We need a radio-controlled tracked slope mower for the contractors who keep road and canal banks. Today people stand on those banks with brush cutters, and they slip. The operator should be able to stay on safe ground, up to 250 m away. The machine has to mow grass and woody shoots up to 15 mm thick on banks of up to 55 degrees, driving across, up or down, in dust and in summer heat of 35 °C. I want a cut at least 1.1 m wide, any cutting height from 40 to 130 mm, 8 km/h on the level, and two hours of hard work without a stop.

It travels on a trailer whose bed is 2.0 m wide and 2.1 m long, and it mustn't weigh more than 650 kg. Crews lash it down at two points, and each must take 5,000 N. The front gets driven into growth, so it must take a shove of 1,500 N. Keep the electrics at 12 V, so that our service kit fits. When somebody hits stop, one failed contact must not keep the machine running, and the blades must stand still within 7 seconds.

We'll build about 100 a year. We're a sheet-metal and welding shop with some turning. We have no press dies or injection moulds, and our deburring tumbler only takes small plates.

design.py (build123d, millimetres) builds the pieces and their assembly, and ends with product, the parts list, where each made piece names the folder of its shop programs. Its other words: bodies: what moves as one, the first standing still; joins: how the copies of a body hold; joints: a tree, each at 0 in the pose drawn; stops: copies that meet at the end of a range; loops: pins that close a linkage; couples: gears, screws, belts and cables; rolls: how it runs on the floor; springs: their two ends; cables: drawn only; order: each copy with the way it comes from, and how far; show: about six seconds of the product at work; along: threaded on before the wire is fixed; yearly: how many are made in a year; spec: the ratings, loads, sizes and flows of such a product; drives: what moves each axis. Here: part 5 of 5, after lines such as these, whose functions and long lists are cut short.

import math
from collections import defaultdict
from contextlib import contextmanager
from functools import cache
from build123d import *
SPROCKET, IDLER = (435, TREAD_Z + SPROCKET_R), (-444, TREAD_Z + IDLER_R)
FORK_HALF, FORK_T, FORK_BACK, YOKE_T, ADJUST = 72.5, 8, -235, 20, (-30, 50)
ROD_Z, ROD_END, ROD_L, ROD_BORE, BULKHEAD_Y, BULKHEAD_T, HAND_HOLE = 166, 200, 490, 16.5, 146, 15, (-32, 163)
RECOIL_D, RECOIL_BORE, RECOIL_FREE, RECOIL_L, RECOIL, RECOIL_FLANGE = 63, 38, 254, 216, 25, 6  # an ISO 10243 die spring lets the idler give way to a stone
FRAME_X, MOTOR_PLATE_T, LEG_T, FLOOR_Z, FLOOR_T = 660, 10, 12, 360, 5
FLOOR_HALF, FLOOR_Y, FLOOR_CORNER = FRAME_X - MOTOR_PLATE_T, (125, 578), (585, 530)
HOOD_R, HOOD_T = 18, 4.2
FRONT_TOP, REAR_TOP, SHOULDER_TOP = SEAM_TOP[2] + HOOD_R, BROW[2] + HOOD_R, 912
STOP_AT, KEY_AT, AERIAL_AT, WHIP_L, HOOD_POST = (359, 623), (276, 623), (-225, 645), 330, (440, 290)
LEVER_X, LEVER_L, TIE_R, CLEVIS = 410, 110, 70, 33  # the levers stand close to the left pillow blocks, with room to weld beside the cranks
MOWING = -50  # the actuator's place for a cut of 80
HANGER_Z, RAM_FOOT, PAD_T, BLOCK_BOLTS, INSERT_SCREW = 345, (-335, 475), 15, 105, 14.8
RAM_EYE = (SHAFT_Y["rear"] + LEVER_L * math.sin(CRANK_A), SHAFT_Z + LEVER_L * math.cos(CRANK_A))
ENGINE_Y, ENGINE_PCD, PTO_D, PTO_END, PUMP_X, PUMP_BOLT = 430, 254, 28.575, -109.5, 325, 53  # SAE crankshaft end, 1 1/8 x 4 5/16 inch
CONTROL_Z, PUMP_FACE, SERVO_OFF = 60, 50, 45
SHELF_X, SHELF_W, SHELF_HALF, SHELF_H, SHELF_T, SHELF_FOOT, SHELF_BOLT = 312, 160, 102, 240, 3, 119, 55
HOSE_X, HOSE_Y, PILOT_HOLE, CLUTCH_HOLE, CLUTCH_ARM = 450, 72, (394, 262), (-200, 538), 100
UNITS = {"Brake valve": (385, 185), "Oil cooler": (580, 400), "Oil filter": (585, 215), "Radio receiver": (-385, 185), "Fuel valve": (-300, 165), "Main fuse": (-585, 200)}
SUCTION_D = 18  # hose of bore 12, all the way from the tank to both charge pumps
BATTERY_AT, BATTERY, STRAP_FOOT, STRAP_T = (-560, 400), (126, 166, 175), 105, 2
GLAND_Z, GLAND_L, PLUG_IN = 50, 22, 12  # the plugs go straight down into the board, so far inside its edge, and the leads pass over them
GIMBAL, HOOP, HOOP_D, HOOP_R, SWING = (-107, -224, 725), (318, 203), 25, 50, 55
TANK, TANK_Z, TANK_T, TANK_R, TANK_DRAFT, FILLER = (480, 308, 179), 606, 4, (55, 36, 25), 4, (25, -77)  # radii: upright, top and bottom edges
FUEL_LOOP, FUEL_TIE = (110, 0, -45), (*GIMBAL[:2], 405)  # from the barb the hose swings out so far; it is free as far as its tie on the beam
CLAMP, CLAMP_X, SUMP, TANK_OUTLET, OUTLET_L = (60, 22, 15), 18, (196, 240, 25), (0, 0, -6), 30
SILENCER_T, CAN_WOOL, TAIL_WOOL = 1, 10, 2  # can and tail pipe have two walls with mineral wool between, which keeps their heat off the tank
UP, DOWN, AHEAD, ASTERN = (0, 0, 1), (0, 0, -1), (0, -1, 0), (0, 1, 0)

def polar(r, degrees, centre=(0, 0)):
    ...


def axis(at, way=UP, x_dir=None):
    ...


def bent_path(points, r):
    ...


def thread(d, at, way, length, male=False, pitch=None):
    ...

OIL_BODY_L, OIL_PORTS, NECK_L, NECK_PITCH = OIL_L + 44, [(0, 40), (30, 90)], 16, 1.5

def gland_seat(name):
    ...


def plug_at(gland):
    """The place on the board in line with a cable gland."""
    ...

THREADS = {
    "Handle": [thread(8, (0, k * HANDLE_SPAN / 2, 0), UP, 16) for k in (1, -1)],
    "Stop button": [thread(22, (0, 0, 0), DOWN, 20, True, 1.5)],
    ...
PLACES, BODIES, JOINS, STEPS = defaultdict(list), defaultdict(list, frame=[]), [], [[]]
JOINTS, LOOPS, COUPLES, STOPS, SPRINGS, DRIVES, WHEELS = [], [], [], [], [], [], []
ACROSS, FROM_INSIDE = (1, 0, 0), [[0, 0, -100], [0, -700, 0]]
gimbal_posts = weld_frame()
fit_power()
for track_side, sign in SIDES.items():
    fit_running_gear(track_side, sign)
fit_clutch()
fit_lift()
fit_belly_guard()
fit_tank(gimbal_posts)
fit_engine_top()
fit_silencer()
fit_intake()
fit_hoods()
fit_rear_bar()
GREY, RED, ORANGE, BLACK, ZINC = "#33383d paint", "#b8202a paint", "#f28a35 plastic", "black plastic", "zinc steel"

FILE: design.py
S235, S355, TURNING, ALU = "mild steel S235", "structural steel S355", "free-cutting steel 11SMnPb30", "aluminium 6061-T6"


def made(material, finish, *names):
    return {name: {"folder": name.lower().replace(" ", "_"), "material": material, "finish": finish} for name in names}


def bought(what, **parts):
    """A unit as sold; each part is (grams, material, finish)."""
    return {(name := key.replace("_", " ")): {"bought": what, "grams": grams, "material": material, "finish": finish, **({"threads": THREADS[name]} if name in THREADS else {})} for key, (grams, material, finish) in parts.items()}


STANDARDS = {"Bolt": "ISO4017", "Cap screw": "ISO4762", "Button screw": "ISO7380", "Set screw": "ISO4026", "Nut": "ISO4032", "Thin nut": "ISO4035", "Lock nut": "ISO7040", "Washer": "ISO7089", "Dowel": "ISO2338"}
THREADS.update({"Key switch": THREADS["Stop button"], "Key switch contacts": THREADS["Stop contacts"], **{name: [thread(10, (0, 0, 0), DOWN, 16, True)] for name in ("Pivot screw", "Gimbal screw", "Arm screw", "Clevis screw")}})
PIECES = {
    **made("ASA", ORANGE, "Front hood", "Rear hood"),
    **made("HDPE", "#dcdcc0 plastic", "Fuel tank"),
    **made(S235, GREY, "Engine plate", "Tail beam", "Rail", "Tank beam", "Portal beam", "Nose tube", "Nose arm", "Bar lug", "Bar ear", "Rear bar", "Bearing pad", "Hood post", "Hinge pad", "Ram lug", "Tail bracket",
           "Clutch stop", "Gimbal post", "Post rib", "Keel", "Beam boss", "Plate boss", "Fork cheek", "Fork yoke", "Side plate", "Sprocket cover", "Flap rail", "Rail arm", "Rod tab", "Shelf", "Shelf leg", "Servo bracket", "Battery strap", "Battery tray",
           "Cleaner bracket", "Hoop quarter", "Hoop block", "Buffer block", "Tank cradle", "End plate", "Belt lid", "Belly guard", "Guard post", "Belt keeper"),
    **made(S355, GREY, "Motor plate", "Left portal leg", "Right portal leg", "Lift shaft", "Lift crank", "Lift lever", "Tie lever", "Hanger", "Tie rod", "Drag link", "Jockey arm", "Arm hub", "Track beam", "Bulkhead"),
    **made(S235, RED, "Deck shell", "Deck back", "Doubler", "Front lug", "Rear lug", "Deck boss", "Push bracket", "Cover post", "Spring anchor", "Left belt cover", "Right belt cover", "Crush sleeve", "Push bar stay"),
    **made(S355, RED, "Push bar", "Push bar end", "Skid"),
    **made("acetal (POM)", BLACK, "Guide pad"),
    **made(S235, "#cdc59c zinc steel", "Flap", "Flap sleeve"),
    **made(S235, ZINC, "Flap rod", "Tank clamp"),
    **made(TURNING, ZINC, "Axle sleeve", "Plate spacer", "Servo coupling", "Spindle spacer", "Recoil guide", "Clutch spigot"),
    **made(S355, ZINC, "Slide block"),
    **made("steel C45", ZINC, "Roller axle", "Idler axle", "Spindle", "Blade dish"),
    **made("steel C45", GREY, "Roller", "Idler hub"),
    **made("alloy steel 42CrMo4", GREY, "Sprocket hub"),
    **made("wear steel 450 HB", GREY, "Sprocket", "Idler wheel", "Blade"),
    **made(ALU, "aluminium", "Spindle housing"),
    **made(ALU, "#45474a anodised aluminium", "Deck pulley", "Crank pulley", "Pump pulley"),
    **made(ALU, GREY, "Oil neck", "Oil port"),
    **made("aluminium 5052-H32", GREY, "Oil tank", "Oil tank wall"),
    **made("stainless steel 304", "#3a3a3c paint", "Exhaust pipe", "Exhaust flange", "Heat shield"),
    **made("spring steel", "blackened steel", "Belt spring"),
    **made("FR4", "green", "Control board"),
    **{name: {"bought": f"{STANDARDS[kind]} {size}", "finish": ZINC} for name in PLACES for kind, _, size in [name.rpartition(" ")] if kind in STANDARDS},
    **bought("sealed ball bearing 6204-2RS C3", Bearing_6204_inner=(36, "bearing steel", "steel"), Bearing_6204_outer=(70, "bearing steel", "steel")),
    **bought("sealed ball bearing 6205-2RS C3", Bearing_6205_inner=(46, "bearing steel", "steel"), Bearing_6205_outer=(82, "bearing steel", "steel")),

    "Tension rod": {"bought": f"ROD M16x{ROD_L}"},
    **bought(f"die spring ISO 10243 red {RECOIL_D} x {RECOIL_FREE}, free length {RECOIL_FREE}, 155 N/mm", Recoil_spring=(2150, "spring steel", "#a02020 paint")),
    **bought("hex lock nut DIN985 M20x1.5, class 10", Hub_nut=(65, ZINC, ZINC)),
    **bought("rubber track belt 180 x 72 x 35, steel cords and drive links", Track=(26000, "rubber NR", "#2b2b2a rubber")),
    **bought("V-belt B125, 17 x 11, aramid cord, datum length 3218", Deck_belt=(615, "rubber CR", "black rubber")),
    **bought("cogged wedge V-belt XPA 1157, 12.7 x 10", Pump_belt=(125, "rubber CR", "black rubber")),
    **bought("sprung belt tensioner 9 N m with friction damper, arm 80, flat roller 100 x 40 on a sealed ball bearing",
             Tensioner_base=(420, "aluminium", "aluminium"), Tensioner_arm=(230, "aluminium", "aluminium"), Tensioner_roller=(330, "PA6-GF30", BLACK)),
    **bought("air-cooled V-twin petrol engine 675 cc, 18.6 kW, vertical shaft 28.575 x 109.5, 12 V starter, 15 A charging coil with regulator, fuel pump, oil pressure switch",
             Engine=(31000, "aluminium", "aluminium"), Engine_shroud=(3000, "PP", BLACK), Crankshaft=(9000, "steel", "blackened steel")),
    **bought("choke knob M8", Choke_knob=(40, "PA6", BLACK)),
    **bought("canister air cleaner 150 with band and foot", Air_cleaner=(1600, "PP", "#2c2e30 plastic")),
    **bought("rain cap 58 for an air cleaner", Rain_cap=(220, "PP", "#2c2e30 plastic")),
    **bought("intake elbow 48 with a spigot", Intake_elbow=(140, "rubber NBR", "black rubber")),
    **bought("moulded intake hose 48", Intake_hose=(260, "rubber NBR", "black rubber")),
    **bought("hose clip 50 to 70", Hose_clip=(25, "stainless steel", "stainless steel")),
    **bought("hose clip 60 to 80", Cap_clip=(28, "stainless steel", "stainless steel")),
    **bought("graphite exhaust gasket 32, bolts 72 apart, 2 thick", Exhaust_gasket=(8, "graphite", "#3a3a3c paint")),
    **bought("basalt fibre exhaust tape, wound 4 thick, 750 C, with its binding wire", Exhaust_lagging=(85, "basalt fibre", "#3a3a3c paint")),
    **bought(f"double-walled silencer 100 x 250, mineral wool {CAN_WOOL} thick in the can and {TAIL_WOOL} in the tail pipe, with elbow and clamp socket 38",
             Silencer=(2880, "stainless steel 304", "#2a2a2c paint"), Silencer_packing=(90, "basalt fibre", "#3a3a3c paint")),
    **bought("saddle for exhaust clamp 38", Exhaust_clamp=(130, "stainless steel 304", "#3a3a3c paint")),
    **bought("electromagnetic blade clutch and brake 12 V 50 W, 240 N m, bore 28.575, deep-groove pulley 150", Clutch_field=(1800, "steel", "blackened steel"), Clutch_rotor=(4700, "steel", ZINC)),
    **bought("variable axial piston pump 16 cm3 with charge pump, relief and bypass valves", Pump=(5400, "aluminium", "aluminium"), Pump_shaft=(340, "steel", "steel"), Pump_control_shaft=(44, "steel", "steel")),
    **bought("orbital hydraulic wheel motor 250 cm3, 140 bar, taper shaft 35, with spring-applied brake", Wheel_motor=(14500, "cast iron", "black paint"), Wheel_motor_shaft=(1600, "steel", "steel")),
    **bought("rotary servo 12 V 3 A, 12 N m, with potentiometer and return spring", Servo=(520, "aluminium", "black paint"), Servo_shaft=(40, "steel", "steel")),
    **bought("electric linear actuator 12 V 10 A, 3500 N, 12 mm/s, stroke 100, with end switches and potentiometer", Lift_actuator=(2600, "aluminium", "aluminium"), Lift_actuator_rod=(600, "stainless steel", "stainless steel")),
    **bought("solenoid brake release valve 3/2, 12 V 20 W", Brake_valve=(900, "aluminium", "aluminium")),
    **bought("finned oil cooler 220 x 160 with fan 12 V 7 W", Oil_cooler=(1600, "aluminium", "black paint")),
    **bought("spin-on oil filter 25 micron with head", Oil_filter=(750, "steel", "white paint")),
    **bought("oil filler cap M20x1.5 with breather", Oil_cap=(25, "PA6", BLACK)),
    **bought("oil sight glass M20x1.5 with its sealing ring", Sight_glass=(14, "aluminium", "aluminium")),
    **bought("screw plug DIN908 M20x1.5 with its sealing ring", Drain_plug=(45, ZINC, ZINC)),
    **bought("fuel shut-off valve with filter 12 V 8 W", Fuel_valve=(220, "brass", "brass")),
    **bought("spin-weld filler neck 60 x 4", Filler_neck=(45, "HDPE", BLACK)),
    **bought("fuel cap 60 with rollover valve", Fuel_cap=(90, "PA6", BLACK)),
    **bought("spin-weld hose barb 8, flange 30", Fuel_outlet=(4, "HDPE", BLACK)),
    **bought("radio receiver 2.4 GHz 12 V 3 W, 300 m, IP65, with two safety contacts and tilt sensor", Radio_receiver=(700, "PA6-GF30", "yellow plastic")),
    **bought("whip aerial, stud M10", Aerial=(35, "PA6", BLACK)),
    **bought("AGM battery 12 V 30 Ah", Battery=(9500, "PP", BLACK)),
    **bought("self-adhesive foam strip 30 x 8", Battery_pad=(4, "foam", "black rubber")),
    **bought("main fuse 40 A in its holder", Main_fuse=(70, "PA6", BLACK)),
    **bought("die-cast enclosure 160 x 190 x 75, IP66", Control_box=(650, "aluminium", "grey paint")),
    **bought("clear gasketed lid for the enclosure 160 x 190", Control_box_lid=(150, "PC", "clear")),
    **bought("cable gland M16 for 8 mm cable, IP68", Cable_gland=(7, "PA6", BLACK)),
    **bought("hex lock nut M16x1.5, 19 across flats, 2.8 high", Gland_nut=(3, "brass", "nickel")),
    **bought("emergency stop button 22 mm, 40 mm head, twist release", Stop_button=(35, "PA6", "#d42020 plastic")),
    **bought("contact block 2 NC 10 A with ring nut", Stop_contacts=(40, "PA6", BLACK)),
    **bought("panel key switch 22 mm, 2 positions, maintained", Key_switch=(45, "zinc", "blackened steel")),
    **bought("contact block 1 NO 10 A with ring nut", Key_switch_contacts=(40, "PA6", BLACK)),
    **bought("bridge handle 122 with brass inserts M8", Handle=(70, "PA6-GF30", BLACK)),
    **bought("adjustable toggle latch 140 with U-bolt M4, 1600 N", Latch_base=(20, ZINC, ZINC), Latch_lever=(40, ZINC, "#c83224 plastic"), Latch_bail=(30, ZINC, ZINC)),
    **bought("hook plate for toggle latch", Latch_catch=(14, ZINC, ZINC)),
    **bought("bonnet hinge 76, holes for M5", Hinge_leaf=(110, "stainless steel", "stainless steel"), Hinge_wing=(90, "stainless steel", "stainless steel")),
    **bought("rubber edge seal 14 with lip, left length", Left_seam_seal=(110, "rubber EPDM", "black rubber")),
    **bought("rubber edge seal 14 with lip, right length", Right_seam_seal=(115, "rubber EPDM", "black rubber")),
    **bought("rubber grommet 32 for a hole of 40 in 5 mm", Grommet=(9, "rubber NBR", "black rubber")),
    **bought("ribbed plug for tube 33.7 x 2.5", Push_bar_plug=(6, "LDPE", BLACK)),
    **bought("ribbed plug for tube 42 x 2.5", Rear_bar_plug=(9, "LDPE", BLACK)),
    **bought("rubber buffer 30 x 20, stud M8", Hood_buffer=(30, "rubber NR", "black rubber")),
    **bought("rubber buffer 20 x 20, stud M6, 70 Shore A", Gimbal_buffer=(14, "rubber NBR", "black rubber")),
    **bought("bolt-on lashing ring 10 kN", Lashing_ring=(290, "steel", GREY)),
    **bought("pillow block UCP205, bore 25", Pillow_block=(715, "cast iron", "#2f4f7f paint"), Pillow_block_insert=(86, "steel", "steel"), Grub_screw=(1, "steel", "blackened steel")),
    **bought("flat idler pulley 127 with sealed ball bearing", Jockey_wheel=(520, "steel", "black paint"), Jockey_hub=(120, "steel", "steel")),
    **bought("flanged bronze bush 12 x 14 x 9, collar 20", Pivot_bush=(4, "bronze", "bronze")),
    **bought("shoulder screw 12 x 10, M10, ISO 7379, 12.9", Pivot_screw=(32, "alloy steel 12.9", "blackened steel")),
    **bought("shoulder screw 12 x 16, M10, ISO 7379, 12.9", Gimbal_screw=(37, "alloy steel 12.9", "blackened steel")),
    **bought("shim rings DIN988 12 x 18, a pack picked to suit", Gimbal_shims=(3, "steel", "steel")),
    **bought("shoulder screw 12 x 30, M10, ISO 7379, 12.9", Arm_screw=(50, "alloy steel 12.9", "blackened steel")),
    **bought("shoulder screw 12 x 50, M10, ISO 7379, 12.9", Clevis_screw=(67, "alloy steel 12.9", "blackened steel")),
    **bought("blind rivet 4 x 10, dome, aluminium, grip 5 to 6.5", Blind_rivet=(0.38, "aluminium AlMg3.5", "aluminium"), Rivet_mandrel=(0.43, "mild steel", ZINC)),
    **bought("self-locking shaft nut GUK M20 x 1, 32 x 9.6", Spindle_nut=(30, ZINC, ZINC)),
    **bought("hexagon weld nut DIN929 M8", Weld_nut_M8=(6, "mild steel", GREY)),
    **bought("shim ring DIN988 10 x 16 x 1", Slide_shim=(1, "steel", "steel")),
    **bought("large washer ISO7093 M10, 30 x 2.5", Large_washer_M10=(12, ZINC, ZINC)),
    **bought("large washer ISO7093 M8, 24 x 2", Large_washer_M8=(6, ZINC, ZINC)),
    **bought("shaft end washer 6.4 x 25 x 4", End_washer_M6=(14, ZINC, ZINC)),
    **bought("parallel key DIN6885 A 10 x 8 x 50", Key_10x8x50=(30, "steel C45", "steel")),
    **bought("parallel key DIN6885 A 8 x 7 x 28", Key_8x7x28=(12, "steel C45", "steel")),
    **bought("parallel key DIN6885 A 5 x 5 x 32", Key_5x5x32=(6, "steel C45", "steel")),
    **bought("parallel key DIN6885 A 4 x 4 x 12", Key_4x4x12=(1.4, "steel C45", "steel")),
    **bought("parallel key 1/4 inch square x 80", Crankshaft_key=(25, "steel C45", "steel")),
}
PIECES["Blind rivet"]["set"] = PIECES["Rivet mandrel"]["set"] = True
PIECES["Fork yoke"]["threads"] = [thread(16, (0, 0, 0), UP, YOKE_T)]


def run(d, *corners, finish="black rubber", before=(), after=()):
    """A cable or hose along the frame, bent at its corners; before and after are its points on bodies that move."""
    edges = bent_path(corners, 3.1 * d).edges() if len(corners) > 2 else [Edge.make_line(*corners)]
    points = [(edges[0] @ 0, edges[0] % 0), *[(e @ 1, e % 1) for e in edges]]
    return {"d": d, "finish": finish, "through": [*before, *[["frame", [round(v, 1) for v in at], [round(v, 3) for v in way]] for at, way in points], *after]}


def lead(name, out, *corners, **how):
    """A cable from its plug on the control board, up, through its gland and so far on."""
    box = Pos(-SHELF_X, ENGINE_Y, FLOOR_Z + SHELF_H)
    inside = [(box * Pos(*plug_at(name), z)).position for z in (25, GLAND_Z)]
    return run(8, *inside, (box * gland_seat(name) * Pos(Z=GLAND_L + out)).position, *corners, **how)


def pressure_hose(s, k):
    port, hole, motor = (s * (PUMP_X + PUMP_FACE + 16), ENGINE_Y + k * 30, FLOOR_Z + 128), (s * HOSE_X, ENGINE_Y + k * HOSE_Y), (s * (FLOOR_HALF - 96), SPROCKET[0] + k * 20)
    return run(18, port, (hole[0], *port[1:]), (*hole, 410), (*hole, 307), (*motor, 307), (*motor, SPROCKET[1] + 82))


def on_unit(name, x, y, z):
    return (UNITS[name][0] + x, UNITS[name][1] + y, FLOOR_Z + z)


PLUS_POLE, MINUS_POLE = (Vector(BATTERY_AT[0] + BATTERY[0] / 2 - 20, BATTERY_AT[1] + y, FLOOR_Z + STRAP_T + BATTERY[2] + 9) for y in (-60, 60))
SUCTION_AT, RETURN_AT = ((ENGINE_Y + y, FLOOR_Z + SHELF_H + z) for y, z in OIL_PORTS)
TANK_BARB = Vector(*GIMBAL[:2], TANK_Z) + TANK_OUTLET + (0, 0, -OUTLET_L)
RAM_WAY = (Vector(0, *RAM_EYE) - Vector(0, *RAM_FOOT)).normalized()
RAM_PLUG = (axis((LEVER_X - CLEVIS / 2, *RAM_FOOT), RAM_WAY, (-1, 0, 0)) * Pos(24, 26, 63)).position
RAM_LEAD_X = RAM_PLUG.X - 75

# Supply rails:
#   battery, 12 V 30 Ah, charged with 15 A by the engine's coil: the starter (120 A for seconds, 25 mm2) and the main fuse
#   +12V, from the main fuse, 40 A, 10 mm2 to J1 of the control board and back from J2 to the battery
#   KEY, +12V through F1 and the key switch (J12), 3 A: the radio receiver (J4, 0.25 A, CAN and two safety contacts), both stop channels and the 5 V regulator
#   Each stop channel runs from KEY through one contact of the stop button (J11) and one of the receiver; either alone stops blades and tracks:
#     ENABLE, 0.1 A, holds relay K1 in
#     RUN, 0.15 A, feeds the coils of K2 to K8; dropped, K4 shorts the ignition (J5), and the others cut lift, clutch, brake release, fuel and starter
#     The controller reads ENABLE, RUN and SAFE, and does not start while they disagree
#   SAFE, +12V through relay K1, 30 A; every load is switched on its plus side, and returns to earth:
#     lift actuator, 10 A, reversing relays K2 and K3, fuse F7, J9, with its potentiometer
#     pump servos, 3 A each, F2 and J3, F3 and J10, with their pulse inputs; their springs centre the pumps when SAFE drops; the cooler's fan, 0.6 A, shares the left lead
#     blade clutch, 4.2 A, K5, F4, J6; starter solenoid, 3 A, K6, F5, J5; brake release valve, 1.7 A, K7, F6, J8; fuel valve, 0.7 A, K8, F8, J7
#   Without current, blades and tracks are braked by their springs. The oil pressure switch comes in on J5.
# The board's plugs have screw terminals, are wired behind the glands, and no two are alike.
# Each hose ends in a fitting or under a clip, leads are tied to the frame or to hoses, and the rear hood's three leads unplug; none of these is drawn
CABLES = [
    # oil: the two closed circuits, tank to filter to both charge inlets, case drains to cooler to tank, and the brakes' pilot lines with their drain
    *[pressure_hose(s, k) for s in (1, -1) for k in (1, -1)],
    run(SUCTION_D, (404, *SUCTION_AT), (468, *SUCTION_AT), (468, 165, 510), on_unit("Oil filter", 0, -50, 125), on_unit("Oil filter", 0, -50, 46)),
    run(SUCTION_D, on_unit("Oil filter", 0, 50, 46), on_unit("Oil filter", 0, 50, 200), (480, 430, 520), (385, 430, 520)),
    run(SUCTION_D, (PUMP_X, 480, 520), (PUMP_X, 612, 520), (-PUMP_X, 612, 520), (-PUMP_X, 480, 520)),
    run(12, (-310, 500, 495), (-310, 590, 495), (310, 590, 495), (310, 500, 495)),
    run(12, (310, 360, 495), (310, 318, 495), (470, 318, 495), (505, 318, 509), on_unit("Oil cooler", -42, -82, 149)),
    run(14, on_unit("Oil cooler", -42, 82, 149), (490, 482, 509), (470, *RETURN_AT), (404, *RETURN_AT)),
    run(8, (340, 360, 460), (340, 262, 460), (367, 262, 385), on_unit("Brake valve", -18, 39, 25)),
    run(8, on_unit("Brake valve", 18, 39, 25), (403, 262, 385), (403, 262, 325), (464, 435, 285), (464, 435, 244)),
    run(8, on_unit("Brake valve", 0, 39, 25), (385, 262, 385), (385, 262, 325), (-403, 262, 325), (-464, 435, 285), (-464, 435, 244)),
    run(8, on_unit("Brake valve", -46, 0, 25), (295, 185, 385), (250, 262, 372), (-235, 262, 372), (-310, 285, 495), (-310, 360, 495)),
    # petrol: a slack loop from the swinging tank to the beam under it, then to the valve, and on to the carburettor
    run(8, FUEL_TIE, (-300, GIMBAL[1], 405), (-300, -150, 405), (-300, 60, 376), on_unit("Fuel valve", 0, -26, 16),
        before=[["tank", list(TANK_BARB), list(DOWN)], ["tank", list(TANK_BARB + FUEL_LOOP), list(ACROSS)], ["frame", list(Vector(FUEL_TIE) + (FUEL_LOOP[0], 0, 0)), [-1, 0, 0]]]),
    run(8, on_unit("Fuel valve", 0, 26, 16), (-300, 230, 376), (-300, 230, 535), (-215, 140, 600), (-90, 160, 598), (-40, 160, 598)),
    # battery leads
    run(9, PLUS_POLE + (8, 0, 0), (-478, 340, 546), (-478, 640, 546), (160, 640, 560), (160, 526, 560), finish="red plastic"),
    run(9, MINUS_POLE + (0, 8, 0), (-517, 565, 546), (-400, 610, 410), (0, 610, 410), (0, 562, 410)),
    run(8, PLUS_POLE + (0, -8, 0), (-517, 270, 546), (-603, 200, 450), on_unit("Main fuse", -18, 0, 40), finish="red plastic"),
    lead("supply", 36, (-470, 260, 540), (-567, 200, 440), on_unit("Main fuse", 18, 0, 40), finish="red plastic"),
    lead("earth", 80, (-517, 460, 590), MINUS_POLE + (0, 0, 5)),
    # control cables
    lead("right servo", 42, (-456, 430, 500), (-456, 430, 437)),
    lead("left servo", 26, (-342, 573, 466), (430, 573, 466), (515, 520, 430), (515, 430, 420), (472, 430, 420)),
    run(5, (472, 408, 420), (490, 408, 420), (508, 400, 440), on_unit("Oil cooler", -53, 0, 80)),
    lead("receiver", 26, (-440, 469, 705), (-415, 330, 705), (-385, 275, 600), (-385, 275, 400), on_unit("Radio receiver", 0, 53, 40)),
    lead("engine", 26, (-184, 416, 490), (-130, 416, 490)),
    lead("clutch", 26, (-205, 470, 520), (*CLUTCH_HOLE, 490), (*CLUTCH_HOLE, 283), (*polar(78, 150, (0, ENGINE_Y)), 283)),
    lead("fuel valve", 30, (-330, 165, 520), (-300, 165, 470), on_unit("Fuel valve", 0, 0, 71)),
    lead("brake valve", 110, (-290, 135, 540), (-240, 135, 372), (385, 110, 372), (385, 110, 437), on_unit("Brake valve", 0, -42, 77)),
    lead("lift", 110, (-282, 112, 600), (-282, 112, 360), (RAM_LEAD_X, 112, 360), (RAM_LEAD_X, -205, 415), (RAM_LEAD_X, -265, 470), after=[["actuator", list(RAM_PLUG), list(ACROSS)]]),
    lead("stop", 50, (-312, 665, 660), (STOP_AT[0], 665, 660), (*STOP_AT, 690), (*STOP_AT, REAR_TOP - HOOD_T - 50)),
    lead("key", 40, (-282, 645, 660), (KEY_AT[0], 645, 660), (*KEY_AT, 690), (*KEY_AT, REAR_TOP - HOOD_T - 50)),
    run(5, on_unit("Radio receiver", 20, 0, 132), (-365, 185, 720), (-300, 560, 720), (*AERIAL_AT, 720), (*AERIAL_AT, REAR_TOP - 18)),
    run(1.5, (*AERIAL_AT, REAR_TOP + 34), (*AERIAL_AT, REAR_TOP + 34 + WHIP_L), finish="stainless steel"),  # the aerial's whip
]

product = {
    "name": "Radio-controlled tracked slope mower",
    "yearly": 100,
    "pieces": PIECES,
    "bodies": dict(BODIES),
    "joins": JOINS,
    "joints": JOINTS,
    "stops": STOPS,
    "loops": LOOPS,
    "couples": COUPLES,
    "drives": DRIVES,
    "springs": SPRINGS,
    "rolls": {"along": list(AHEAD), "wheels": WHEELS},
    "cables": CABLES,
    "order": STEPS[0],
    "show": [
        {"move": {"lift": MOWING, "float.slide": 0, "crankshaft": 720}, "seconds": 1.5},
        {"move": {"roll": 900, "crankshaft": 2880, "left swash plate": 12, "right swash plate": 12}, "seconds": 3, "steady": True},
        {"move": {"lift": 0, "float.slide": 0, "crankshaft": 3600}, "seconds": 1.5},
    ],
    "spec": {  # full, with the deck raised, it tips at 68 degrees sideways, 56 forward and 51 backward; nose up, the controller warns by its tilt sensor from 45 and ramps the pumps gently
        "size": [1800, None, 1000], "grams": 530000, "volts": 12,
        "flows": [{"of": "petrol", "bar": 0.1, "in": [GIMBAL[0] + FILLER[0], GIMBAL[1] + FILLER[1], TANK_Z + TANK[2] + 20], "out": list(TANK_BARB + (0, 0, 3)), "bore": 4.5}],
        "loads": [{"on": "Push bar-1", "newtons": 1500, "way": list(ASTERN)}, {"on": "Lashing ring-1", "newtons": 5000, "way": [0, -0.7, -0.7]}],
    },
}
